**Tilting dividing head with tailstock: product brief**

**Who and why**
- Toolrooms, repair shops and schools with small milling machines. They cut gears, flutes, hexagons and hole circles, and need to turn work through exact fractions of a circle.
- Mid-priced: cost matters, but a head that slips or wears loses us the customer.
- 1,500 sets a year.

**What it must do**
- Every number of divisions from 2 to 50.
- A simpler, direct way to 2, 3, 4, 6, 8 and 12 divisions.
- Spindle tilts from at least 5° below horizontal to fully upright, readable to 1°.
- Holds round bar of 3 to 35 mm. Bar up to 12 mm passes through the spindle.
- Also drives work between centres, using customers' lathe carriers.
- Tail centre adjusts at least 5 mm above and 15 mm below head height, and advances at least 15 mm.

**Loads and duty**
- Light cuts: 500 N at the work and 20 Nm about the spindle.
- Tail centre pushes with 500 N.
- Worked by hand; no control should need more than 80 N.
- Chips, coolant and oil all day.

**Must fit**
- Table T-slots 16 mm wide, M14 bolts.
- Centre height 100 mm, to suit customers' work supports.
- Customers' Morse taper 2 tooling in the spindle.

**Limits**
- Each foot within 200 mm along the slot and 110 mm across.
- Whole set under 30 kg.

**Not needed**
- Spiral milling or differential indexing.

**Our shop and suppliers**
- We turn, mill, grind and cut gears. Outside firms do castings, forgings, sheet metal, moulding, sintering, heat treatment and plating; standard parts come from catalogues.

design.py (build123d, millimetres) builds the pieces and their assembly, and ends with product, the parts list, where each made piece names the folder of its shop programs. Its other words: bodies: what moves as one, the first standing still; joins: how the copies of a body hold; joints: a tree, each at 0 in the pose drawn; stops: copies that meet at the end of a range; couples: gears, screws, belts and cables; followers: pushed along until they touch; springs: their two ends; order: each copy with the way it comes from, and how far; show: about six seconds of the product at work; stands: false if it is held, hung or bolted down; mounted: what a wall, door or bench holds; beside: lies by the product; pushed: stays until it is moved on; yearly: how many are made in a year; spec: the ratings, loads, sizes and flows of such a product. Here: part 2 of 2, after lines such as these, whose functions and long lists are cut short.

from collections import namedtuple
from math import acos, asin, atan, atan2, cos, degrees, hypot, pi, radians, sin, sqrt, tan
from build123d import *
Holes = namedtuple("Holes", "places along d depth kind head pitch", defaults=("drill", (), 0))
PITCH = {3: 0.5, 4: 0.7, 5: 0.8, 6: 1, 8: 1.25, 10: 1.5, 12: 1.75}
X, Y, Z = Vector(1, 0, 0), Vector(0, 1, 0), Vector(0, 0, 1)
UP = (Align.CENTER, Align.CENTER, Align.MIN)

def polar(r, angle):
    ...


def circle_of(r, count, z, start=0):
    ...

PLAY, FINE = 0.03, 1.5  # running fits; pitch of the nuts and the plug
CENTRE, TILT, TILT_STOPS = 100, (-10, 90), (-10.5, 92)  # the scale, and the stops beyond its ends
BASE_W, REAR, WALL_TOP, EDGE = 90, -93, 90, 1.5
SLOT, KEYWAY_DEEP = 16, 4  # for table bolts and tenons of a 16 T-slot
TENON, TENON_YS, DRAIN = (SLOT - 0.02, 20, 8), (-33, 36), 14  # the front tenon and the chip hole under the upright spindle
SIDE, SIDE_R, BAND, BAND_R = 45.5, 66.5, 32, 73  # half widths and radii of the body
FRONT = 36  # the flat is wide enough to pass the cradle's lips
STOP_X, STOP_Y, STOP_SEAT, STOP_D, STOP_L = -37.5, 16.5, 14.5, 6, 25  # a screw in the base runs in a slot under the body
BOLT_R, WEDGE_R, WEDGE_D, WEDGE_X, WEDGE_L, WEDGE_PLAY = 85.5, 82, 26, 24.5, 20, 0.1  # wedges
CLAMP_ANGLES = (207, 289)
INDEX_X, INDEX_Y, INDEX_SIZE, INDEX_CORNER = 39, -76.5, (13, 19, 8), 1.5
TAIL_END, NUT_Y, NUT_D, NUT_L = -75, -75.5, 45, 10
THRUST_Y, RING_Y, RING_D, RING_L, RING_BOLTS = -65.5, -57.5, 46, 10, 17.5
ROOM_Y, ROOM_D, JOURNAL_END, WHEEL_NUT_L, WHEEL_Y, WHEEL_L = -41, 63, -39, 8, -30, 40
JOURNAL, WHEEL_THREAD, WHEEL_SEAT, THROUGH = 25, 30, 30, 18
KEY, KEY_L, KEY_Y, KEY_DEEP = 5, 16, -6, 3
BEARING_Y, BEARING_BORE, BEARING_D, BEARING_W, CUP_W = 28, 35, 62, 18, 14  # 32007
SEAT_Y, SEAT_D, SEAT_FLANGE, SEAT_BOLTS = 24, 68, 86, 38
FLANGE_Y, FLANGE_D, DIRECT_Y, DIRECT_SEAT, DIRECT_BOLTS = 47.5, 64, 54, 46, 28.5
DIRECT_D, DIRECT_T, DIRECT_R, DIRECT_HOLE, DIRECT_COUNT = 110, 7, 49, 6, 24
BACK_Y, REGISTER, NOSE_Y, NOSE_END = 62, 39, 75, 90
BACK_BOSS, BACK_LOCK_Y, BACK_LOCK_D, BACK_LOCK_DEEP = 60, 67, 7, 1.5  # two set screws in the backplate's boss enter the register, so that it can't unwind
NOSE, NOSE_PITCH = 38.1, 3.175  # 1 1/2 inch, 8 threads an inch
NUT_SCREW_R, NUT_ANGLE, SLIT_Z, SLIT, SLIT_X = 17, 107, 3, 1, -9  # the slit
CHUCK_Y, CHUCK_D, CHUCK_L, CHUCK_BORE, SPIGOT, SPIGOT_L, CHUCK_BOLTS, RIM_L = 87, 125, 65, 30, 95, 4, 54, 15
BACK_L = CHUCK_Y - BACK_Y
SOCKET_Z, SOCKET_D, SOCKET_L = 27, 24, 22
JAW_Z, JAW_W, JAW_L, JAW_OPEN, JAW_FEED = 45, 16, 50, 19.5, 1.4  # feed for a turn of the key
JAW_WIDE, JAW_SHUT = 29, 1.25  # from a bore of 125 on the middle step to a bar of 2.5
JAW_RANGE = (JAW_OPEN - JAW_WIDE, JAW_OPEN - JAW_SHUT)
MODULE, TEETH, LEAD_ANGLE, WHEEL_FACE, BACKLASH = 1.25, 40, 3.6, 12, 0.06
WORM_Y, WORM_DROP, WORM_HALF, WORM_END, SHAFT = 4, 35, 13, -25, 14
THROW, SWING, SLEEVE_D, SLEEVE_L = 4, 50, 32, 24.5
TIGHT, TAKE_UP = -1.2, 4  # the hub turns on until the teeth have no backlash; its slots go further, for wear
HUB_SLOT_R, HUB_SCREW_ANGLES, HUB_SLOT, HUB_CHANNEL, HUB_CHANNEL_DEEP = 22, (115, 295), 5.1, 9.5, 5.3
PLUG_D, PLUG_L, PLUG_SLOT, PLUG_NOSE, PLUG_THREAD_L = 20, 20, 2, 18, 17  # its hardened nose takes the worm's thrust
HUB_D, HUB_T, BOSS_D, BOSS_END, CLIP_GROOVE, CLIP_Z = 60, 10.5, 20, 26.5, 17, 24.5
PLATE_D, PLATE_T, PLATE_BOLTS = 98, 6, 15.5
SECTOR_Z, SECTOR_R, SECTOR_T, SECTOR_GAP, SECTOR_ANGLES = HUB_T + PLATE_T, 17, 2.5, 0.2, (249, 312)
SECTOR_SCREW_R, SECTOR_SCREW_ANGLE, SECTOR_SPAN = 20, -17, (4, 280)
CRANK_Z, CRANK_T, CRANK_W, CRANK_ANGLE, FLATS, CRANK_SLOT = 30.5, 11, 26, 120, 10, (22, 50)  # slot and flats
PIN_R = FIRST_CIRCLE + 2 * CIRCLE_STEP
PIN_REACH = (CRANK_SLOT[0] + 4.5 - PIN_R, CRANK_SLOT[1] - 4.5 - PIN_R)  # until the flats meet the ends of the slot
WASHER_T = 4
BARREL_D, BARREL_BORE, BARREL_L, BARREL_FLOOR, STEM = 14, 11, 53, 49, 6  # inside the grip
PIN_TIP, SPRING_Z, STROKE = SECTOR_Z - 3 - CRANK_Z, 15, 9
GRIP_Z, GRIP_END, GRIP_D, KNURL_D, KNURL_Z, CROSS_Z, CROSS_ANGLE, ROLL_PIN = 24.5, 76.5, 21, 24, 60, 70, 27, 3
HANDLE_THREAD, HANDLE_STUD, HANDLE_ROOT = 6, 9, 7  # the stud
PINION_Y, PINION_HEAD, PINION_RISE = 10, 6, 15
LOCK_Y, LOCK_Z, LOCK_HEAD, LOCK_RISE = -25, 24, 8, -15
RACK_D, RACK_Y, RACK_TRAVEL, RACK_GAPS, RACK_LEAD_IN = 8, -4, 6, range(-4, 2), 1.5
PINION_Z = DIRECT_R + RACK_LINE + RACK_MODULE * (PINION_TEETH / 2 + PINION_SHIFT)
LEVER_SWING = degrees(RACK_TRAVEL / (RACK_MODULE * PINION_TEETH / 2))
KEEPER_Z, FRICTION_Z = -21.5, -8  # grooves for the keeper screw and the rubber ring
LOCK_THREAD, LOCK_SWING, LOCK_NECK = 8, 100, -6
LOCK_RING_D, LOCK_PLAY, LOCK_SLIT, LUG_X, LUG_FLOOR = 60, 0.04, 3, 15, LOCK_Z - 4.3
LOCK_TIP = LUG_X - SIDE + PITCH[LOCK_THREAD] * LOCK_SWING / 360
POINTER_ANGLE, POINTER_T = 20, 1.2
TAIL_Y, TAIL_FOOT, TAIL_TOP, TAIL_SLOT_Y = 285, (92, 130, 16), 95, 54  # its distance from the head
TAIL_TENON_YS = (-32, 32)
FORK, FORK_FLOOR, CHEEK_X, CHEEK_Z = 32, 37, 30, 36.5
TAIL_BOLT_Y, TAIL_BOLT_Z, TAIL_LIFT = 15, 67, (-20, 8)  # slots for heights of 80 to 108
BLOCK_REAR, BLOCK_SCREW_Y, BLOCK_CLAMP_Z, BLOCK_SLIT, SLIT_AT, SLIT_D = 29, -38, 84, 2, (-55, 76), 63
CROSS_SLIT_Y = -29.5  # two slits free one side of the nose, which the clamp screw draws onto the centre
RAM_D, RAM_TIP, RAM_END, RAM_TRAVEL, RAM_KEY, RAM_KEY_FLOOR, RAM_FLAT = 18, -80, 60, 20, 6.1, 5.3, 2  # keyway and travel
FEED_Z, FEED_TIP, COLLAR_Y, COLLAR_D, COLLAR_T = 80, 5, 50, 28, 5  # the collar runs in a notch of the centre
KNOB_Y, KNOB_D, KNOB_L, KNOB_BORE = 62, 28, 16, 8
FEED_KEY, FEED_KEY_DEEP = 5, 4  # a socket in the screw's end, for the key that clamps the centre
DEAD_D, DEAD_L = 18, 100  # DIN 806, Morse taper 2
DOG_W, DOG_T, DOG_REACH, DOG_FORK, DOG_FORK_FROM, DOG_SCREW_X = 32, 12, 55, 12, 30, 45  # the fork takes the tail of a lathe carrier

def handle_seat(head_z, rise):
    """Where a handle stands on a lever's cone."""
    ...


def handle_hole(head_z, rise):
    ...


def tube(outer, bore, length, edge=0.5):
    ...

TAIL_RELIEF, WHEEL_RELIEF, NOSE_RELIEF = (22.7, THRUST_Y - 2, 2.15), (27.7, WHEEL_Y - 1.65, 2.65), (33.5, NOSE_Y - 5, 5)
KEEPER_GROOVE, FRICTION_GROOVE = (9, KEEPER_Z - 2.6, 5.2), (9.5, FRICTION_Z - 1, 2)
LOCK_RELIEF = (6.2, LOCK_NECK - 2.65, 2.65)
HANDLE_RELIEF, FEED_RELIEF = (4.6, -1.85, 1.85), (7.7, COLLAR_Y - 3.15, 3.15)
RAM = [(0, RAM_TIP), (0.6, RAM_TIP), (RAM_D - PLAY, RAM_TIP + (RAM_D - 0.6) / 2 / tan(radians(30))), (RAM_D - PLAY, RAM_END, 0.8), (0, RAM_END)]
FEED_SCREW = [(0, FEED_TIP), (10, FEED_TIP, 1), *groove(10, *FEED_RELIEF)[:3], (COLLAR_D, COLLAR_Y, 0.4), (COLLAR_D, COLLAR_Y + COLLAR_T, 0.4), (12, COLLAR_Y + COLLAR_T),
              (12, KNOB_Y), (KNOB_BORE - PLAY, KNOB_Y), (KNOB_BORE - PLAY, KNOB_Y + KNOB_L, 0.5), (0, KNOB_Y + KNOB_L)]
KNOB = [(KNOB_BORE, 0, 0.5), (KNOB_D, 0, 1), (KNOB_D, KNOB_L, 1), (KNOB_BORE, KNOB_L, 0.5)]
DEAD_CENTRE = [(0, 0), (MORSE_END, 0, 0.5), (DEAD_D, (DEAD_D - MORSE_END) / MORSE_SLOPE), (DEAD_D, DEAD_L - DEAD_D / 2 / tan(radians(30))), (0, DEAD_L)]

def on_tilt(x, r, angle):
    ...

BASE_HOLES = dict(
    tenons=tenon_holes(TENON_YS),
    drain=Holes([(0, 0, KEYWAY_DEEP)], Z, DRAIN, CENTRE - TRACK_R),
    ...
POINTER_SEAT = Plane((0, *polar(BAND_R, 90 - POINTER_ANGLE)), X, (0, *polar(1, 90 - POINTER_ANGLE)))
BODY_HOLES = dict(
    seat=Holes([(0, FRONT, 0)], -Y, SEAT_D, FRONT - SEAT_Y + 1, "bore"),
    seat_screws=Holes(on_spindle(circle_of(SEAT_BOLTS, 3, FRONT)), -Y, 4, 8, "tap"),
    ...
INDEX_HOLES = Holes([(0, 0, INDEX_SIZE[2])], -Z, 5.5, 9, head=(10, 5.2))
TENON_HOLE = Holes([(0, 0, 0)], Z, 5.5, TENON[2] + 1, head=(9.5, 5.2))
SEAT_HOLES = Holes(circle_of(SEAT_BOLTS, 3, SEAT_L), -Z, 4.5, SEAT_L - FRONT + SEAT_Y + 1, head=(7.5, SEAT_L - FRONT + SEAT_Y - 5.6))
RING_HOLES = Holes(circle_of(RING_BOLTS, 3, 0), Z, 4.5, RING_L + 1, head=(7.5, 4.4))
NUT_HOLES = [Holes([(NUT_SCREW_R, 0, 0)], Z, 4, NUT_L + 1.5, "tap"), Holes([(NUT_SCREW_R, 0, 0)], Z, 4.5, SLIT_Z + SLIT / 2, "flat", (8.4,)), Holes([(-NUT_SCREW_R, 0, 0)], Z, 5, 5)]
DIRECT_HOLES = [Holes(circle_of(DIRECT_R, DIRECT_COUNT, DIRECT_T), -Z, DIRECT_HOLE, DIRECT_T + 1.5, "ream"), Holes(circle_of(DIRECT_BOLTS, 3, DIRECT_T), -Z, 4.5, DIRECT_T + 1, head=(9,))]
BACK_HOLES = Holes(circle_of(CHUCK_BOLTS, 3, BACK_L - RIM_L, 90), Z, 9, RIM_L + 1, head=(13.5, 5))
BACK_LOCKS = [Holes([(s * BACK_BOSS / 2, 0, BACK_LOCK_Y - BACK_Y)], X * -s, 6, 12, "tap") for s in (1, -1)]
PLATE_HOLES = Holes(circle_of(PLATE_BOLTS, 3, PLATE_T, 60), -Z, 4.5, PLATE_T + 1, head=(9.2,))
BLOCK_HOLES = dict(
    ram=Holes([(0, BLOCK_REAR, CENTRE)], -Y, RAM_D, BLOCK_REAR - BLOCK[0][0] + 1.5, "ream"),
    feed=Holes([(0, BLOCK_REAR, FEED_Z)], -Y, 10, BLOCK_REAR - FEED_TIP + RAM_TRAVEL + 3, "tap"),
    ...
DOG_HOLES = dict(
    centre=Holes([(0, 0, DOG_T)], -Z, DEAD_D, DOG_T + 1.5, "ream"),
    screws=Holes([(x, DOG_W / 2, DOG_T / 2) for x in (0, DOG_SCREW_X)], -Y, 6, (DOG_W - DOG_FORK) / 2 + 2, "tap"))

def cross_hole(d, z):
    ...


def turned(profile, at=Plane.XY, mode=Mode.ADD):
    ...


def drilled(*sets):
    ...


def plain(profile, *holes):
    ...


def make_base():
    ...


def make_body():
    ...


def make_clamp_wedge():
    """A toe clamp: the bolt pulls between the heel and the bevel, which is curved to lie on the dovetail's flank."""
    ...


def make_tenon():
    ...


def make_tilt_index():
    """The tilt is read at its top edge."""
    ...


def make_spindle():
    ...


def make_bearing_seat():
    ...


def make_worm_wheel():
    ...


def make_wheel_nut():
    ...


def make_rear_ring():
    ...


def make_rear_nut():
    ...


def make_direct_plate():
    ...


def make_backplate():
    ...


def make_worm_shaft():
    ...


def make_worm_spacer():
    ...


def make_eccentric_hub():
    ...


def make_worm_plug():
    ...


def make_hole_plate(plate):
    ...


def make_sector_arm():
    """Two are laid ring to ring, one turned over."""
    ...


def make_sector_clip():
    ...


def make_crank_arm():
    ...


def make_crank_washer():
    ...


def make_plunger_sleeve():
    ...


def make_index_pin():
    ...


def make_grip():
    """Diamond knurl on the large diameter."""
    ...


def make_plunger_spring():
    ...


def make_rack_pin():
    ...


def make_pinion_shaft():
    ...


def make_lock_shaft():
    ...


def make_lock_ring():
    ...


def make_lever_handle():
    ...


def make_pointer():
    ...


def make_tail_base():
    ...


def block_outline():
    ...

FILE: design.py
def make_tail_block():
    with BuildPart() as block:
        extrude(Plane.YZ * block_outline(), FORK / 2, both=True)
        drilled(*BLOCK_HOLES.values())
        with Locations((0, *SLIT_AT)):
            Cylinder(SLIT_D / 2, BLOCK_SLIT, rotation=(0, 90, 0), mode=Mode.SUBTRACT)
        with Locations((-FORK / 2, CROSS_SLIT_Y, CENTRE)):
            Box(FORK, BLOCK_SLIT, CENTRE, mode=Mode.SUBTRACT)
    return block.part


RAM_NOTCH = (CENTRE - FEED_Z - COLLAR_D / 2 - 0.5, COLLAR_T + 0.15)


def make_tail_centre():
    with BuildPart() as ram:
        turned(RAM)
        with BuildSketch(Plane.ZX.offset(RAM_KEY_FLOOR)):
            SlotCenterPoint((BLOCK_SCREW_Y + RAM_TRAVEL / 2, 0), (BLOCK_SCREW_Y, 0), RAM_KEY)
        extrude(amount=RAM_D, mode=Mode.SUBTRACT)
        with Locations((-RAM_NOTCH[0] - RAM_D / 2, 0, COLLAR_Y + COLLAR_T / 2)):
            Box(RAM_D, RAM_D, RAM_NOTCH[1], mode=Mode.SUBTRACT)
        with Locations((RAM_FLAT + RAM_D / 2, 0, RAM_TIP)):
            Box(RAM_D, RAM_D, RAM_D, align=UP, mode=Mode.SUBTRACT)
    return ram.part


def make_feed_screw():
    with BuildPart() as screw:
        turned(FEED_SCREW)
        drilled(cross_hole(KNOB_BORE, KNOB_Y + KNOB_L / 2))
        with BuildSketch(Plane.XY.offset(KNOB_Y + KNOB_L)):
            RegularPolygon(FEED_KEY / 2, 6, major_radius=False)
        extrude(amount=-FEED_KEY_DEEP, mode=Mode.SUBTRACT)
    return screw.part


def make_feed_knob():
    """Knurled round its rim."""
    return plain(KNOB, cross_hole(KNOB_D, KNOB_L / 2))


def dog_outline():
    with BuildSketch() as outline:
        Circle(DOG_W / 2)
        Rectangle(DOG_REACH, DOG_W, align=(Align.MIN, Align.CENTER))
        SlotCenterPoint((DOG_REACH, 0), (DOG_FORK_FROM, 0), DOG_FORK, mode=Mode.SUBTRACT)
        fillet(outline.vertices().group_by(Axis.X)[-1], 2)
    return outline.sketch


def make_driving_dog():
    """One screw clamps it on the dead centre, the other holds the carrier's tail in the fork."""
    with BuildPart() as dog:
        extrude(dog_outline(), DOG_T, Z)
        drilled(*DOG_HOLES.values())
    return dog.part


# Bought parts
def socketed(profile, top, key, deep):
    with BuildPart() as screw:
        turned(profile)
        with BuildSketch(Plane.XY.offset(top)):
            RegularPolygon(key / 2, 6, major_radius=False)
        extrude(amount=-deep, mode=Mode.SUBTRACT)
    return screw.part


def cap_screw(d, length):
    head, key = {3: (5.5, 2.5), 4: (7, 3), 5: (8.5, 4), 6: (10, 5), 8: (13, 6)}[d]
    return socketed([(0, -length), (d, -length, 0.5), (d, 0), (head, 0), (head, d, d / 10), (0, d)], d, key, 0.55 * d)


def sunk_screw(length):
    return socketed([(0, -length), (4, -length, 0.4), (4, -2.48), (8.96, 0), (0, 0)], 0, 2.5, 1.8)


def set_screw(d, length):
    return socketed([(0, -length), (d, -length, d / 6), (d, 0), (0, 0)], 0, d / 2, 0.6 * d)


def cross_screw():
    with BuildPart() as screw:
        turned([(0, -8), (4, -8, 0.4), (4, -2.2), (7.5, -0.45), (7.5, 0), (0, 0)])
        for a in (45, 135):
            Box(4, 0.9, 3, rotation=(0, 0, a), mode=Mode.SUBTRACT)
    return screw.part


def hexagon(height, bore, length=0):
    """An M10 nut, or a bolt of that length."""
    with BuildPart() as part:
        with BuildSketch():
            RegularPolygon(8, 6, major_radius=False)
        extrude(amount=height)
        turned([(bore, 0), (18.6, 0, 1), (18.6, height, 1), (bore, height)], mode=Mode.INTERSECT)
        if length:
            turned([(0, -length), (10, -length, 0.6), (10, 0), (0, 0)])
    return part.part


def ring(outer, bore, length):
    return plain([p[:2] for p in tube(outer, bore, length)])


def make_key():
    with BuildPart() as key:
        with BuildSketch(Plane.YZ):
            SlotOverall(KEY_L, KEY, rotation=90)
        extrude(amount=KEY)
    return key.part


def jaw_section(play=0):
    half = [(JAW_W / 2, JAW_Z - play), (JAW_W / 2, JAW_Z + 5 + play), (5, JAW_Z + 5 + play), (5, JAW_Z + 11 - play), (JAW_W / 2, JAW_Z + 11 - play), (JAW_W / 2, 2 * CHUCK_L)]
    return Face(Wire.make_polygon([(0, s * (y + play), z) for s in (1, -1) for y, z in half[::s]]))


def make_chuck_body():
    with BuildPart() as chuck:
        turned([(CHUCK_BORE, SPIGOT_L + 0.5), (SPIGOT, SPIGOT_L + 0.5), (SPIGOT, 0, 0.5), (CHUCK_D, 0, 0.5), (CHUCK_D, CHUCK_L, 1), (CHUCK_BORE, CHUCK_L)])
        for a in (0, 120, 240):
            add(Solid.extrude(jaw_section(PLAY), X * CHUCK_D).rotate(Axis.Z, a + 60), mode=Mode.SUBTRACT)
            drilled(Holes([(*polar(CHUCK_D / 2, a), SOCKET_Z)], (*polar(-1, a), 0), SOCKET_D + 0.1, SOCKET_L + 1.5))
        drilled(Holes(circle_of(CHUCK_BOLTS, 3, 0, 90), Z, 8, 14, "tap"))
    return chuck.part


def make_chuck_jaw():
    with BuildPart() as jaw:
        add(Solid.extrude(jaw_section(), X * JAW_L))
        with BuildSketch(Plane.XZ):
            steps = [(JAW_L * (3 - k - side) / 3, CHUCK_L + 3 + 8 * k) for k in range(3) for side in (0, 1)]
            Polygon((0, 0), (JAW_L, 0), *steps, align=None)
        extrude(amount=JAW_W, both=True, mode=Mode.INTERSECT)
        with BuildSketch():
            land = JAW_SHUT * tan(radians(60))
            Polygon((0, -land), (JAW_L, -land - JAW_L * tan(radians(60))), (JAW_L, land + JAW_L * tan(radians(60))), (0, land), align=None)
        extrude(amount=2 * CHUCK_L, mode=Mode.INTERSECT)
    return jaw.part


def make_chuck_pinion():
    with BuildPart() as pinion:
        turned([(0, -SOCKET_L), (SOCKET_D, -SOCKET_L), (SOCKET_D, 0, 0.6), (15, 0), (9, -3), (0, -3)])
        Box(9, 9, 26, rotation=(0, 0, 45), mode=Mode.SUBTRACT)
    return pinion.part


# Frames of the assembly
SOLE = Pos(Z=TENON[2] - KEYWAY_DEEP)  # the tenons reach below it, into the table's T-slot
HEAD = SOLE * Pos(Z=CENTRE)
INDEX_AT = SOLE * Pos(INDEX_X, INDEX_Y, WALL_TOP)
SPINDLE_AT = HEAD * Plane.ZX.location
WORM_AXIS = HEAD * Plane((0, WORM_Y, -WORM_DROP), Y, X).location
HUB_AT = WORM_AXIS * Pos(Z=SIDE)
PLUNGER_AT = HUB_AT * Rot(Z=CRANK_ANGLE) * Pos(PIN_R, 0, CRANK_Z)
PINION_AT = HEAD * Plane((-SIDE, PINION_Y, PINION_Z), -Z, -X).location
LOCK_AT = HEAD * Plane((-SIDE, LOCK_Y, LOCK_Z), -Z, -X).location
CHUCK_AT = SPINDLE_AT * Pos(Z=CHUCK_Y)
NUT_AT = SPINDLE_AT * Pos(Z=NUT_Y) * Rot(Z=NUT_ANGLE)
SECTOR_AT = HUB_AT * Pos(Z=SECTOR_Z) * Rot(Z=SECTOR_ANGLES[0] + SECTOR_SCREW_ANGLE)
TAIL = SOLE * Pos(Y=TAIL_Y)
RAM_AT = TAIL * Pos(Z=CENTRE) * Plane.ZX.location
FEED_AT = TAIL * Pos(Z=FEED_Z) * Plane.ZX.location
SPARES = Pos(Y=TAIL_Y + KNOB_Y + KNOB_L + PLATE_D / 2 + 5)
DOG_AT = SPARES * Pos(-10, 160)
TENONS_AT = [Pos(Y=y) for y in (*TENON_YS, *(TAIL_Y + y for y in TAIL_TENON_YS))]


def seats(frame, holes, lift=0):
    """Where the heads of the screws in these holes bear."""
    sunk = holes.head[1] if len(holes.head) == 2 else 0
    return [frame * Plane(p, z_dir=-Vector(holes.along)).location * Pos(Z=lift - sunk) for p in holes.places]


def way(place):
    return place.z_axis.direction


if __name__ == "__main__":
    wedge, handle, sector, washer = make_clamp_wedge(), make_lever_handle(), make_sector_arm(), ring(20, 10.5, 2)
    jaw, socket, roll_pin, tenon = make_chuck_jaw(), make_chuck_pinion(), ring(ROLL_PIN, 1.8, 20), make_tenon()
    tail_bolts = BLOCK_HOLES["bolts"]
    tail_nuts = tail_bolts._replace(places=[(-x, y, z) for x, y, z in tail_bolts.places], along=X)
    assembly = Compound(children=[
        SOLE * make_base(),  # Base-1
        HEAD * make_body(),  # Body-1
        *[SOLE * Plane(on_tilt(WEDGE_X, WEDGE_R, a), (0, *polar(-1, a)), X).location * wedge for a in CLAMP_ANGLES],  # Clamp wedge
        *[at * washer for at in seats(SOLE, BASE_HOLES["bolts"])],  # Washer
        *[at * hexagon(6.4, 0, 90) for at in seats(SOLE, BASE_HOLES["bolts"], 2)],  # Clamp bolt
        *[at * cap_screw(STOP_D, STOP_L) for at in seats(SOLE, BASE_HOLES["stop"])],  # Stop screw
        *[at * tenon for at in TENONS_AT],  # Tenon
        *[at * cap_screw(5, 10) for frame in TENONS_AT for at in seats(frame, TENON_HOLE)],  # Tenon screw
        INDEX_AT * make_tilt_index(),  # Tilt index-1
        *[at * cap_screw(5, 10) for at in seats(INDEX_AT, INDEX_HOLES)],  # Index screw
        SPINDLE_AT * make_spindle(),  # Spindle-1
        SPINDLE_AT * Pos(Z=BEARING_Y) * plain([(BEARING_BORE, 1, 0.5), (51, 1), (58, CUP_W), (58, BEARING_W - 2), (46, BEARING_W), (BEARING_BORE, BEARING_W, 1)]),  # Bearing cone-1
        SPINDLE_AT * Pos(Z=BEARING_Y) * plain([(50.5, 0), (BEARING_D, 0, 1), (BEARING_D, CUP_W), (58.04, CUP_W)]),  # Bearing cup-1
        SPINDLE_AT * Pos(Z=SEAT_Y) * make_bearing_seat(),  # Bearing seat-1
        *[at * cap_screw(4, 12) for at in seats(SPINDLE_AT * Pos(Z=SEAT_Y), SEAT_HOLES)],  # Seat screw
        SPINDLE_AT * Pos(WHEEL_SEAT / 2 - KEY_DEEP, 0, KEY_Y) * make_key(),  # Key-1
        SPINDLE_AT * Pos(Z=WHEEL_Y) * make_worm_wheel(),  # Worm wheel-1
        SPINDLE_AT * Pos(Z=WHEEL_Y - WHEEL_NUT_L) * make_wheel_nut(),  # Wheel nut-1
        SPINDLE_AT * Pos(WHEEL_THREAD / 2 + 8, 0, WHEEL_Y - WHEEL_NUT_L / 2) * Rot(Y=90) * set_screw(4, 8),  # Wheel screw-1
        SPINDLE_AT * Pos(Z=RING_Y) * make_rear_ring(),  # Rear ring-1
        *[at * cap_screw(4, 12) for at in seats(SPINDLE_AT * Pos(Z=RING_Y), RING_HOLES)],  # Ring screw
        SPINDLE_AT * Pos(Z=THRUST_Y) * ring(42, JOURNAL + 0.1, RING_Y - THRUST_Y),  # Thrust bearing-1
        NUT_AT * make_rear_nut(),  # Rear nut-1
        *[at * cross_screw() for at in seats(NUT_AT, NUT_HOLES[1])],  # Nut screw
        SPINDLE_AT * Pos(Z=DIRECT_Y) * make_direct_plate(),  # Direct plate-1
        *[at * sunk_screw(12) for at in seats(SPINDLE_AT * Pos(Z=DIRECT_Y), DIRECT_HOLES[1]) + seats(HUB_AT * Pos(Z=HUB_T), PLATE_HOLES, -0.1)],  # Plate screw
        SPINDLE_AT * Pos(Z=BACK_Y) * make_backplate(),  # Backplate-1
        *[at * cap_screw(8, 20) for at in seats(SPINDLE_AT * Pos(Z=BACK_Y), BACK_HOLES)],  # Chuck screw
        *[at * set_screw(6, 10) for holes in BACK_LOCKS for at in seats(SPINDLE_AT * Pos(Z=BACK_Y), holes, REGISTER / 2 - BACK_LOCK_DEEP + 10 - BACK_BOSS / 2)],  # Backplate screw
        CHUCK_AT * make_chuck_body(),  # Chuck body-1
        *[CHUCK_AT * Rot(Z=a) * Pos(X=JAW_OPEN) * jaw for a in (60, 180, 300)],  # Chuck jaw
        *[CHUCK_AT * Rot(Z=a) * Pos(CHUCK_D / 2 - 1.5, 0, SOCKET_Z) * Rot(Y=90) * socket for a in (0, 120, 240)],  # Chuck pinion
        WORM_AXIS * Rot(Z=CRANK_ANGLE) * make_worm_shaft(),  # Worm shaft-1
        WORM_AXIS * Pos(Z=WORM_HALF) * make_worm_spacer(),  # Worm spacer-1
        HUB_AT * make_eccentric_hub(),  # Eccentric hub-1
        *[at * cap_screw(5, 16) for at in seats(HEAD, BODY_HOLES["hub_screws"], HUB_T - HUB_CHANNEL_DEEP)],  # Hub screw
        WORM_AXIS * Pos(THROW, 0, WORM_END - PLUG_L) * make_worm_plug(),  # Worm plug-1
        *[at * set_screw(5, 16) for at in seats(HEAD, BODY_HOLES["plug_screw"], WORM_Y + THROW + PLUG_D / 2 + 16 - FRONT)],  # Set screw
        *[at * set_screw(5, 10) for top in (10.1, 20.1) for at in seats(HEAD, BODY_HOLES["keeper"], PINION_Y + KEEPER_GROOVE[0] / 2 + top - FRONT)],  # Keeper screw
        HUB_AT * Pos(Z=HUB_T) * Rot(Z=CRANK_ANGLE) * make_hole_plate("A"),  # Hole plate A-1
        SPARES * Pos(X=-28) * make_hole_plate("B"),  # Hole plate B-1
        SPARES * Pos(22, 88) * make_hole_plate("C"),  # Hole plate C-1
        HUB_AT * Pos(Z=SECTOR_Z) * Rot(Z=SECTOR_ANGLES[0]) * sector,  # Sector arm-1
        HUB_AT * Pos(Z=SECTOR_Z + 2 * SECTOR_T) * Rot(Z=SECTOR_ANGLES[1]) * Rot(X=180) * sector,  # Sector arm-2
        SECTOR_AT * Pos(SECTOR_SCREW_R, 0, 2 * SECTOR_T) * ring(9, 3.2, 0.8),  # Sector washer-1
        SECTOR_AT * Pos(SECTOR_SCREW_R, 0, 2 * SECTOR_T + 0.8) * cap_screw(3, 5),  # Sector screw-1
        SECTOR_AT * Pos(Z=2 * SECTOR_T) * Rot(Z=180) * make_sector_clip(),  # Sector clip-1
        PLUNGER_AT * make_crank_arm(),  # Crank arm-1
        HUB_AT * Pos(Z=CRANK_Z + CRANK_T) * make_crank_washer(),  # Crank washer-1
        HUB_AT * Pos(Z=CRANK_Z + CRANK_T + WASHER_T) * cap_screw(6, 12),  # Crank screw-1
        PLUNGER_AT * make_plunger_sleeve(),  # Plunger sleeve-1
        PLUNGER_AT * Pos(Z=SPRING_Z) * make_plunger_spring(),  # Plunger spring-1
        PLUNGER_AT * Rot(Z=CROSS_ANGLE) * make_index_pin(),  # Index pin-1
        PLUNGER_AT * Rot(Z=CROSS_ANGLE) * make_grip(),  # Grip-1
        PLUNGER_AT * Rot(Z=CROSS_ANGLE) * Pos(-10, 0, CROSS_Z) * Rot(Y=90) * roll_pin,  # Roll pin-1
        SPINDLE_AT * Pos(DIRECT_R, 0, RACK_Y) * make_rack_pin(),  # Rack pin-1
        PINION_AT * make_pinion_shaft(),  # Pinion shaft-1
        PINION_AT * Pos(Z=FRICTION_Z) * Torus(5.25, 0.75),  # Friction ring-1
        LOCK_AT * make_lock_shaft(),  # Lock shaft-1
        SPINDLE_AT * Pos(Z=WHEEL_Y + 0.1) * make_lock_ring(),  # Lock ring-1
        *[at * set_screw(LOCK_THREAD, 20) for at in seats(HEAD, BODY_HOLES["anchor"], LUG_X + 20 - SIDE)],  # Anchor screw
        *[at * set_screw(LOCK_THREAD, 10) for at in seats(HEAD, BODY_HOLES["anchor"], LUG_X + 30 - SIDE)],  # Jam screw
        PINION_AT * handle_seat(PINION_HEAD, PINION_RISE).location * handle,  # Lever handle-1
        LOCK_AT * handle_seat(LOCK_HEAD, LOCK_RISE).location * handle,  # Lever handle-2
        HEAD * POINTER_SEAT.location * make_pointer(),  # Pointer-1
        *[at * cap_screw(4, 8) for at in seats(HEAD, BODY_HOLES["pointer"], POINTER_T)],  # Pointer screw
        *[at * plain([(0, -6), (6.02, -6, 0.5), (6.02, 0), (3, 0), (3, -1), (0, -0.2)]) for at in seats(HEAD, BODY_HOLES["oilers"])],  # Oiler
        TAIL * make_tail_base(),  # Tail base-1
        TAIL * make_tail_block(),  # Tail block-1
        *[at * washer for holes in (tail_bolts, tail_nuts) for at in seats(TAIL, holes, CHEEK_X - FORK / 2)],  # Washer
        *[at * hexagon(6.4, 0, 80) for at in seats(TAIL, tail_bolts, CHEEK_X - FORK / 2 + 2)],  # Tail bolt
        *[at * hexagon(8.4, 10) for at in seats(TAIL, tail_nuts, CHEEK_X - FORK / 2 + 2)],  # Tail nut
        RAM_AT * make_tail_centre(),  # Tail centre-1
        *[at * cap_screw(6, 10) for at in seats(TAIL, BLOCK_HOLES["key"])],  # Key screw
        *[at * cap_screw(6, 25) for at in seats(TAIL, BLOCK_HOLES["clamp"])],  # Centre clamp screw
        FEED_AT * make_feed_screw(),  # Feed screw-1
        FEED_AT * Pos(Z=KNOB_Y) * make_feed_knob(),  # Feed knob-1
        FEED_AT * Pos(-10, 0, KNOB_Y + KNOB_L / 2) * Rot(Y=90) * roll_pin,  # Roll pin-2
        SPARES * Pos(-45, 50, DEAD_D / 2) * Rot(X=-90) * plain(DEAD_CENTRE),  # Dead centre-1
        DOG_AT * make_driving_dog(),  # Driving dog-1
        *[at * cap_screw(6, 20) for at in seats(DOG_AT, DOG_HOLES["screws"], 12)],  # Dog screw
    ])

IRON, C45, FREE, CASE, BRONZE = "cast iron GJL-300", "steel C45", "free-cutting steel 11SMnPb30", "case-hardening steel 16MnCr5", "bronze CuSn12"
ALLOY, NITRIDING, BLACK, BRIGHT = "alloy steel 42CrMo4", "nitriding steel 31CrMoV9", "blackened steel", "steel"
CHUCK = "three-jaw scroll chuck 125, plain back, grips bars of 2.5 to 40 and bores of 38 to 125"
BEARING = "tapered roller bearing 32007, 35 x 62 x 18"


def made(name, material, finish, **more):
    return {name: {"folder": name.lower().replace(" ", "_"), "material": material, "finish": finish, **more}}


def bought(name, what, finish=BLACK, **more):
    return {name: {"bought": what, "finish": finish, **more}}


def thread(male, d, pitch, start, end):
    """From start to end, which are points or stations along z."""
    start, end = (Z * p if isinstance(p, (int, float)) else p for p in (start, end))
    return {"male": male, "d": d, "pitch": pitch, "from": start, "to": end}


def tapped(holes):
    return [thread(False, holes.d, holes.pitch or PITCH[holes.d], p, Vector(p) + Vector(holes.along) * holes.depth) for p in holes.places]


def copies(name, first, last=None):
    return [f"{name}-{k}" for k in (range(first, last + 1) if last else range(1, first + 1))]


def one(*names):
    return [f"{name}-1" for name in names]


def put(what, side, travel=30, **more):
    return {"put": what if isinstance(what, list) else [what], "from": side, "travel": travel, **more}


def joint(name, kind, on, at, axis, **more):
    return {"name": name, "type": kind, "on": on, "moves": name, "at": at.position, "axis": axis, **more}


ECCENTRIC = HUB_AT * Pos(X=THROW)
JAW_WAYS = [way(CHUCK_AT * Rot(Z=a) * Rot(Y=90)) for a in (60, 180, 300)]
FREED = {"plunger": STROKE}

product = {
    "name": "Semi-universal dividing head with tailstock",
    "yearly": 1500,
    "pieces": {
        **made("Base", IRON, BRIGHT, inside="black paint"),
        **made("Body", IRON, BRIGHT, threads=tapped(BODY_HOLES["plug"]) + tapped(BODY_HOLES["lock"])),
        **made("Clamp wedge", "brass C360", "brass"),
        **made("Tilt index", C45, BLACK),
        **made("Tenon", C45, BLACK),
        **made("Spindle", ALLOY, BRIGHT, threads=[thread(True, JOURNAL, FINE, TAIL_END, TAIL_RELIEF[1]), thread(True, WHEEL_THREAD, FINE, JOURNAL_END, WHEEL_RELIEF[1]), thread(True, NOSE, NOSE_PITCH, NOSE_END, NOSE_Y)]),
        **made("Bearing seat", C45, BRIGHT),
        **made("Worm wheel", NITRIDING, BRIGHT),
        **made("Wheel nut", FREE, BRIGHT, threads=[thread(False, WHEEL_THREAD, FINE, 0, WHEEL_NUT_L)]),
        **made("Rear ring", BRONZE, "bronze"),
        **made("Rear nut", C45, BLACK, threads=[thread(False, JOURNAL, FINE, 0, NUT_L)]),
        **made("Direct plate", C45, BRIGHT),
        **made("Backplate", IRON, BRIGHT, threads=[thread(False, NOSE, NOSE_PITCH, NOSE_Y - BACK_Y, BACK_L + SPIGOT_L)]),
        **made("Worm shaft", NITRIDING, BRIGHT),
        **made("Worm spacer", BRONZE, "bronze"),
        **made("Eccentric hub", IRON, BLACK),
        **made("Worm plug", FREE, BLACK, threads=[thread(True, PLUG_D, FINE, 0, PLUG_THREAD_L)]),
        **made("Hole plate A", C45, BLACK), **made("Hole plate B", C45, BLACK), **made("Hole plate C", C45, BLACK),
        **made("Sector arm", "mild steel S235", BLACK),
        **made("Sector clip", "spring steel", BLACK, flexible=True),
        **made("Crank arm", "mild steel S235", "zinc steel"),
        **made("Crank washer", FREE, BLACK),
        **made("Plunger sleeve", FREE, BLACK),
        **made("Plunger spring", "spring steel", BRIGHT),
        **made("Index pin", C45, BLACK),
        **made("Grip", FREE, BLACK),
        **made("Rack pin", CASE, BRIGHT),
        **made("Pinion shaft", CASE, BLACK, threads=tapped(handle_hole(PINION_HEAD, PINION_RISE))),
        **made("Lock shaft", C45, BLACK, threads=[thread(True, LOCK_THREAD, PITCH[LOCK_THREAD], LOCK_TIP, LOCK_RELIEF[1]), *tapped(handle_hole(LOCK_HEAD, LOCK_RISE))]),
        **made("Lock ring", C45, BRIGHT),
        **made("Lever handle", ALLOY, BLACK, threads=[thread(True, HANDLE_THREAD, PITCH[HANDLE_THREAD], -HANDLE_STUD, HANDLE_RELIEF[1])]),
        **made("Pointer", "brass C260", "brass"),
        **made("Tail base", IRON, "black paint"),
        **made("Tail block", C45, BLACK, threads=tapped(BLOCK_HOLES["feed"])),
        **made("Tail centre", C45, BRIGHT),
        **made("Feed screw", FREE, BLACK, threads=[thread(True, 10, PITCH[10], FEED_TIP, COLLAR_Y)]),
        **made("Feed knob", FREE, BLACK),
        **made("Driving dog", "mild steel S235", BLACK),
        **bought("Dead centre", "dead centre DIN 806, Morse taper 2, 60 degrees", BRIGHT, material="steel"),

        **bought("Chuck body", CHUCK, BRIGHT, material="steel", grams=4200, threads=tapped(Holes(circle_of(CHUCK_BOLTS, 3, 0, 90), Z, 8, 14))),
        **bought("Chuck jaw", CHUCK, BRIGHT, material="steel"),
        **bought("Chuck pinion", CHUCK, BRIGHT, material="steel"),
        **bought("Bearing cone", BEARING, BRIGHT, material="steel"),
        **bought("Bearing cup", BEARING, BRIGHT, material="steel"),
        **bought("Thrust bearing", "needle thrust bearing AXK 2542 between two 3 thick LS 2542 washers, 25 x 42 x 8", BRIGHT, material="steel"),
        **bought("Key", "parallel key DIN 6885 A 5 x 5 x 16", BRIGHT, material="steel"),
        **bought("Roll pin", "spring pin ISO 8752 3 x 20", material="spring steel"),
        **bought("Oiler", "press-in ball oiler 6 x 6", "brass", material="brass"),
        **bought("Nut screw", "cross-recessed countersunk screw DIN 965 M4 x 8", "zinc steel", material="steel", threads=[thread(True, 4, PITCH[4], -2.2, -8)]),
        **bought("Friction ring", "ORING 9x1.5", "black rubber"),
        **bought("Washer", "ISO7089 M10", "zinc steel"), **bought("Clamp bolt", "ISO4017 M10x90"),
        **bought("Tail bolt", "ISO4017 M10x80"), **bought("Tail nut", "ISO4032 M10"),
        **bought("Index screw", "ISO4762 M5x10"), **bought("Seat screw", "ISO4762 M4x12"), **bought("Ring screw", "ISO4762 M4x12"),
        **bought("Plate screw", "ISO10642 M4x12"), **bought("Chuck screw", "ISO4762 M8x20"), **bought("Hub screw", "ISO4762 M5x16"),
        **bought("Set screw", "brass-tipped set screw M5 x 16", material="steel", threads=[thread(True, 5, PITCH[5], 0, -16)]),  # the tips spare the threads that they lock
        **bought("Wheel screw", "brass-tipped set screw M4 x 8", material="steel", threads=[thread(True, 4, PITCH[4], 0, -8)]),
        **bought("Keeper screw", "ISO4026 M5x10"),  # the second keeper screw locks the first
        **bought("Backplate screw", "ISO4026 M6x10"),
        **bought("Anchor screw", "ISO4026 M8x20"), **bought("Jam screw", "ISO4026 M8x10"),  # they set where the lock lever comes tight
        **bought("Stop screw", "ISO4762 M6x25"), **bought("Tenon screw", "ISO4762 M5x10"), **bought("Dog screw", "ISO4762 M6x20"),
        **bought("Sector washer", "large washer ISO 7093 M3, 3.2 x 9 x 0.8", material="steel"), **bought("Sector screw", "ISO4762 M3x5"),
        **bought("Crank screw", "ISO4762 M6x12"), **bought("Pointer screw", "ISO4762 M4x8", BRIGHT),
        **bought("Key screw", "ISO4762 M6x10"), **bought("Centre clamp screw", "ISO4762 M6x25")},
    "bodies": {
        "frame": one("Base", "Tail base"),
        "tilt": one("Body", "Bearing seat", "Bearing cup", "Rear ring", "Thrust bearing", "Worm plug", "Pointer", "Pointer screw", "Set screw", "Lock ring", "Anchor screw", "Jam screw")
        + copies("Seat screw", 3) + copies("Ring screw", 3) + copies("Hub screw", 2) + copies("Keeper screw", 2) + copies("Oiler", 2),
        "spindle": one("Spindle", "Bearing cone", "Key", "Worm wheel", "Wheel nut", "Wheel screw", "Rear nut", "Nut screw", "Direct plate", "Backplate", "Chuck body")
        + copies("Plate screw", 3) + copies("Chuck screw", 3) + copies("Backplate screw", 2) + copies("Chuck pinion", 2, 3),
        "chuck key": ["Chuck pinion-1"], **{f"jaw {k}": [f"Chuck jaw-{k}"] for k in (1, 2, 3)},
        "mesh": one("Eccentric hub", "Worm spacer", "Hole plate A") + copies("Plate screw", 4, 6),
        "crank": one("Worm shaft", "Crank washer", "Crank screw"),
        "pin circle": one("Crank arm", "Plunger sleeve", "Plunger spring"),
        "plunger": one("Index pin", "Grip", "Roll pin"),
        "sector": one("Sector arm", "Sector washer", "Sector screw", "Sector clip"),
        "sector span": ["Sector arm-2"],
        "direct lever": one("Pinion shaft", "Friction ring", "Lever handle"),
        "direct pin": ["Rack pin-1"],
        "lock": ["Lock shaft-1", "Lever handle-2"],
        "tail height": one("Tail block", "Key screw", "Centre clamp screw") + copies("Tail bolt", 2) + copies("Tail nut", 2) + copies("Washer", 3, 6),
        "tail centre": ["Tail centre-1"],
        "feed": ["Feed screw-1", "Feed knob-1", "Roll pin-2"]},
    "joins": [["Bearing cone-1", "Spindle-1", "press"], ["Bearing cup-1", "Bearing seat-1", "press"], ["Plunger sleeve-1", "Crank arm-1", "press"],
              ["Roll pin-1", "Grip-1", "press"], ["Roll pin-1", "Index pin-1", "press"], ["Roll pin-2", "Feed knob-1", "press"], ["Roll pin-2", "Feed screw-1", "press"],
              *[[oiler, "Body-1", "press"] for oiler in copies("Oiler", 2)]],
    "joints": [
        joint("tilt", "hinge", "frame", HEAD, X, range=TILT_STOPS, holds_by=["Clamp wedge-1", "Body-1"]),
        joint("spindle", "hinge", "tilt", HEAD, Y),
        joint("mesh", "hinge", "tilt", ECCENTRIC, X, range=[TIGHT, SWING], holds_by=["Hub screw-1", "Eccentric hub-1"]),
        joint("crank", "hinge", "mesh", HUB_AT, X, after=FREED, holds_by=["Index pin-1", "Hole plate A-1"]),
        joint("pin circle", "slide", "crank", PLUNGER_AT, way(PLUNGER_AT * Rot(Y=90)), range=PIN_REACH, after=FREED, holds_by=["Crank washer-1", "Crank arm-1"]),
        joint("plunger", "slide", "pin circle", PLUNGER_AT, X, range=[0, STROKE]),
        joint("sector", "hinge", "mesh", HUB_AT, X, after=FREED, holds_by=["Sector clip-1", "Eccentric hub-1"]),
        joint("sector span", "hinge", "sector", HUB_AT, X, range=[a + SECTOR_ANGLES[0] - SECTOR_ANGLES[1] for a in SECTOR_SPAN], after=FREED, holds_by=["Sector washer-1", "Sector arm-2"]),
        joint("direct lever", "hinge", "tilt", PINION_AT, X, range=[0, LEVER_SWING], holds_by=["Friction ring-1", "Body-1"]),
        joint("direct pin", "slide", "tilt", SPINDLE_AT * Pos(X=DIRECT_R), Y, range=[0, RACK_TRAVEL]),
        joint("lock", "screw", "tilt", LOCK_AT, X, pitch=PITCH[LOCK_THREAD], range=[360 * (LOCK_TIP - LOCK_NECK + 2) / PITCH[LOCK_THREAD], LOCK_SWING], comes_out=True),  # the ring then springs shut by its play
        # The scroll inside the chuck turns all three pinions and moves the jaws together, JAW_FEED a turn
        joint("chuck key", "hinge", "spindle", CHUCK_AT * Pos(Z=SOCKET_Z), -Z, range=[360 * end / JAW_FEED for end in JAW_RANGE]),
        *[joint(f"jaw {k}", "slide", "spindle", CHUCK_AT * Pos(Z=JAW_Z), -out, range=JAW_RANGE) for k, out in enumerate(JAW_WAYS, 1)],
        joint("tail height", "slide", "frame", RAM_AT, Z, range=TAIL_LIFT, holds_by=["Washer-3", "Tail base-1"]),  # the slots also let the block tip a little
        joint("tail centre", "slide", "tail height", RAM_AT, -Y, range=[0, RAM_TRAVEL]),  # the clamp screw locks it once it is set
        joint("feed", "screw", "tail height", FEED_AT, -Y, pitch=PITCH[10], range=[0, 360 * RAM_TRAVEL / PITCH[10]])],
    "stops": [{"joint": name, "at": at, "between": pair} for name, at, pair in [
        *[("tilt", at, one("Body", "Stop screw")) for at in TILT_STOPS],
        ("mesh", TIGHT, one("Worm shaft", "Worm wheel")), ("mesh", SWING, one("Eccentric hub", "Hub screw")),
        *[("pin circle", at, one("Crank arm", "Worm shaft")) for at in PIN_REACH],
        ("plunger", 0, one("Grip", "Plunger sleeve")), ("plunger", STROKE, one("Index pin", "Plunger sleeve")),
        ("direct pin", 0, one("Rack pin", "Body")), ("direct pin", RACK_TRAVEL, one("Rack pin", "Direct plate")),
        ("lock", LOCK_SWING, one("Lock shaft", "Lock ring")),
        *[("tail height", at, one("Tail bolt", "Tail base")) for at in TAIL_LIFT],
        *[("tail centre", at, one("Tail centre", "Key screw")) for at in (0, RAM_TRAVEL)]]],
    "couples": [
        {"follows": "spindle", "drive": "crank", "ratio": 1 / TEETH, "between": one("Worm wheel", "Worm shaft")},  # with the worm swung out the spindle turns freely
        {"follows": "direct pin", "drive": "direct lever", "ratio": RACK_TRAVEL / LEVER_SWING, "between": one("Rack pin", "Pinion shaft")}],
    "followers": [{"joint": "tail centre", "between": one("Tail centre", "Feed screw"), "pushed": True}],
    "springs": [{"copy": "Plunger spring-1", "from": ["plunger", (PLUNGER_AT * Pos(Z=SPRING_Z)).position], "to": ["pin circle", (PLUNGER_AT * Pos(Z=BARREL_FLOOR)).position]}],
    "order": [
        {"put": ["Base-1"]},
        put("Body-1", (0, *polar(1, 67)), 90, turn={"at": HEAD.position, "axis": X, "angle": -113}),
        put("Stop screw-1", -Z, 45), put(copies("Tenon", 2), -Z), put(copies("Tenon screw", 2), -Z),
        put(copies("Clamp wedge", 2), X), put(copies("Washer", 2), -X), put(copies("Clamp bolt", 2), -X, 100),
        put("Tilt index-1", -Y), put("Index screw-1", Z), put(copies("Oiler", 2), -X),
        put("Rear ring-1", -Y, 50), put(copies("Ring screw", 3), -Y, 60), put("Rack pin-1", Y, 50),
        {"group": "pinion", "steps": [{"put": ["Pinion shaft-1"]}, put("Friction ring-1", X, 50)]},
        put("@pinion", -X, 60), put("Keeper screw-1", Y), put("Keeper screw-2", Y),
        {"group": "spindle", "steps": [{"put": ["Spindle-1"]}, put(one("Bearing cone", "Bearing cup"), -Y, 130), put("Bearing seat-1", -Y, 130),
                                       put("Key-1", Z), put("Worm wheel-1", -Y, 90), put("Lock ring-1", -Y, 60), put("Wheel nut-1", -Y, 50), put("Wheel screw-1", Z)]},
        put("@spindle", Y, 150), put(copies("Seat screw", 3), Y, 60),
        put("Thrust bearing-1", -Y, 40), put("Rear nut-1", -Y, 40), put("Nut screw-1", -Y),
        put("Anchor screw-1", X, 40), put("Jam screw-1", X), put("Lock shaft-1", -X, 40),
        {"group": "worm", "steps": [{"put": ["Worm shaft-1"]}, put("Worm spacer-1", X, 80), put("Eccentric hub-1", X, 70)]},
        put("@worm", X, 80, turn={"at": ECCENTRIC.position, "axis": X, "angle": SWING}),
        put(copies("Hub screw", 2), X, 50), put("Worm plug-1", -X), put("Set screw-1", Y),
        put("Hole plate A-1", X, 40), put(copies("Plate screw", 4, 6), X, 40),
        put("Sector arm-1", X), put("Sector arm-2", X), put("Sector washer-1", X), put("Sector screw-1", X),
        put("Sector clip-1", way(SECTOR_AT * Rot(Y=-90)), 70),
        {"group": "crank", "steps": [{"put": ["Crank arm-1"]}, put("Plunger sleeve-1", X), put("Plunger spring-1", -X, 55), put("Index pin-1", -X, 80),
                                     put("Grip-1", X, 55), put("Roll pin-1", way(PLUNGER_AT * Rot(Z=CROSS_ANGLE) * Rot(Y=90)))]},
        put("@crank", X, 40), put("Crank washer-1", X), put("Crank screw-1", X),
        put("Direct plate-1", Y, 45), put(copies("Plate screw", 3), Y, 45),
        put("Pointer-1", POINTER_SEAT.z_dir), put("Pointer screw-1", POINTER_SEAT.z_dir),
        put("Lever handle-1", way(PINION_AT * handle_seat(PINION_HEAD, PINION_RISE).location)),
        put("Lever handle-2", way(LOCK_AT * handle_seat(LOCK_HEAD, LOCK_RISE).location)),
        {"group": "chuck", "steps": [{"put": ["Chuck body-1", *copies("Chuck jaw", 3), *copies("Chuck pinion", 3)]}, put("Backplate-1", -Y), put(copies("Chuck screw", 3), -Y)]},
        put("@chuck", Y, 35),  # it is screwed on, like the levers, nuts, plug and feed screw
        put("Backplate screw-1", Z, 45), put("Backplate screw-2", -Z, 45),
        {"group": "tailstock", "steps": [
            {"put": ["Tail base-1"]}, put(copies("Tenon", 3, 4), -Z), put(copies("Tenon screw", 3, 4), -Z),
            put("Tail block-1", Z, 60), put(copies("Washer", 3, 4), X), put(copies("Tail bolt", 2), X, 100),
            put(copies("Washer", 5, 6), -X), put(copies("Tail nut", 2), -X),
            {"group": "feed", "steps": [{"put": ["Feed screw-1"]}, put("Feed knob-1", Y), put("Roll pin-2", Z), put("Tail centre-1", Z)]},
            put("@feed", Y, 150), put(one("Key screw", "Centre clamp screw"), X, 40)]},
        put("@tailstock", Z, 120), put(one("Hole plate B", "Hole plate C", "Dead centre"), Z),
        {"group": "dog", "steps": [{"put": ["Driving dog-1"]}, put(copies("Dog screw", 2), Y)]}, put("@dog", Z)],
    "show": [{"move": {"chuck key": 360 * 7, **{f"jaw {k}": 7 * JAW_FEED for k in (1, 2, 3)}, "feed": 360 * 8}, "seconds": 1},
             {"move": {"plunger": STROKE}, "seconds": 0.3}, {"move": {"crank": -1800}, "seconds": 2.2, "steady": True}, {"move": {"plunger": 0}, "seconds": 0.3},
             {"move": {"lock": LOCK_SWING - 5, "direct lever": LEVER_SWING}, "seconds": 0.6}, {"move": {"tilt": 60}, "seconds": 1.2}, {"move": {"tilt": 0}, "seconds": 0.9}],
    "stands": False,
    "mounted": one("Base", "Tail base"),
    "beside": one("Hole plate B", "Hole plate C", "Dead centre", "Driving dog") + copies("Dog screw", 2),
    "spec": {
        "size": [None, None, 177], "grams": 24000,  # 173 above the table; with the chuck
        "mates": [["Spindle-1", "MT2 socket"], ["Backplate-1", "back plate 125"]],
        "work": [{"drive": "crank", "by": "hand", "out": "spindle", "travel": 360 / TEETH, "newtons": 5000},  # N mm
                 {"drive": "feed", "by": "hand", "out": "tail centre", "travel": RAM_TRAVEL, "newtons": 500}],
        "loads": [{"on": "Chuck body-1", "newtons": 500, "way": -Z}, {"joint": "spindle", "newton_metres": 20},
                  {"on": "Tail centre-1", "newtons": 500, "way": Y}, {"joint": "lock", "newtons": 60}]},
}
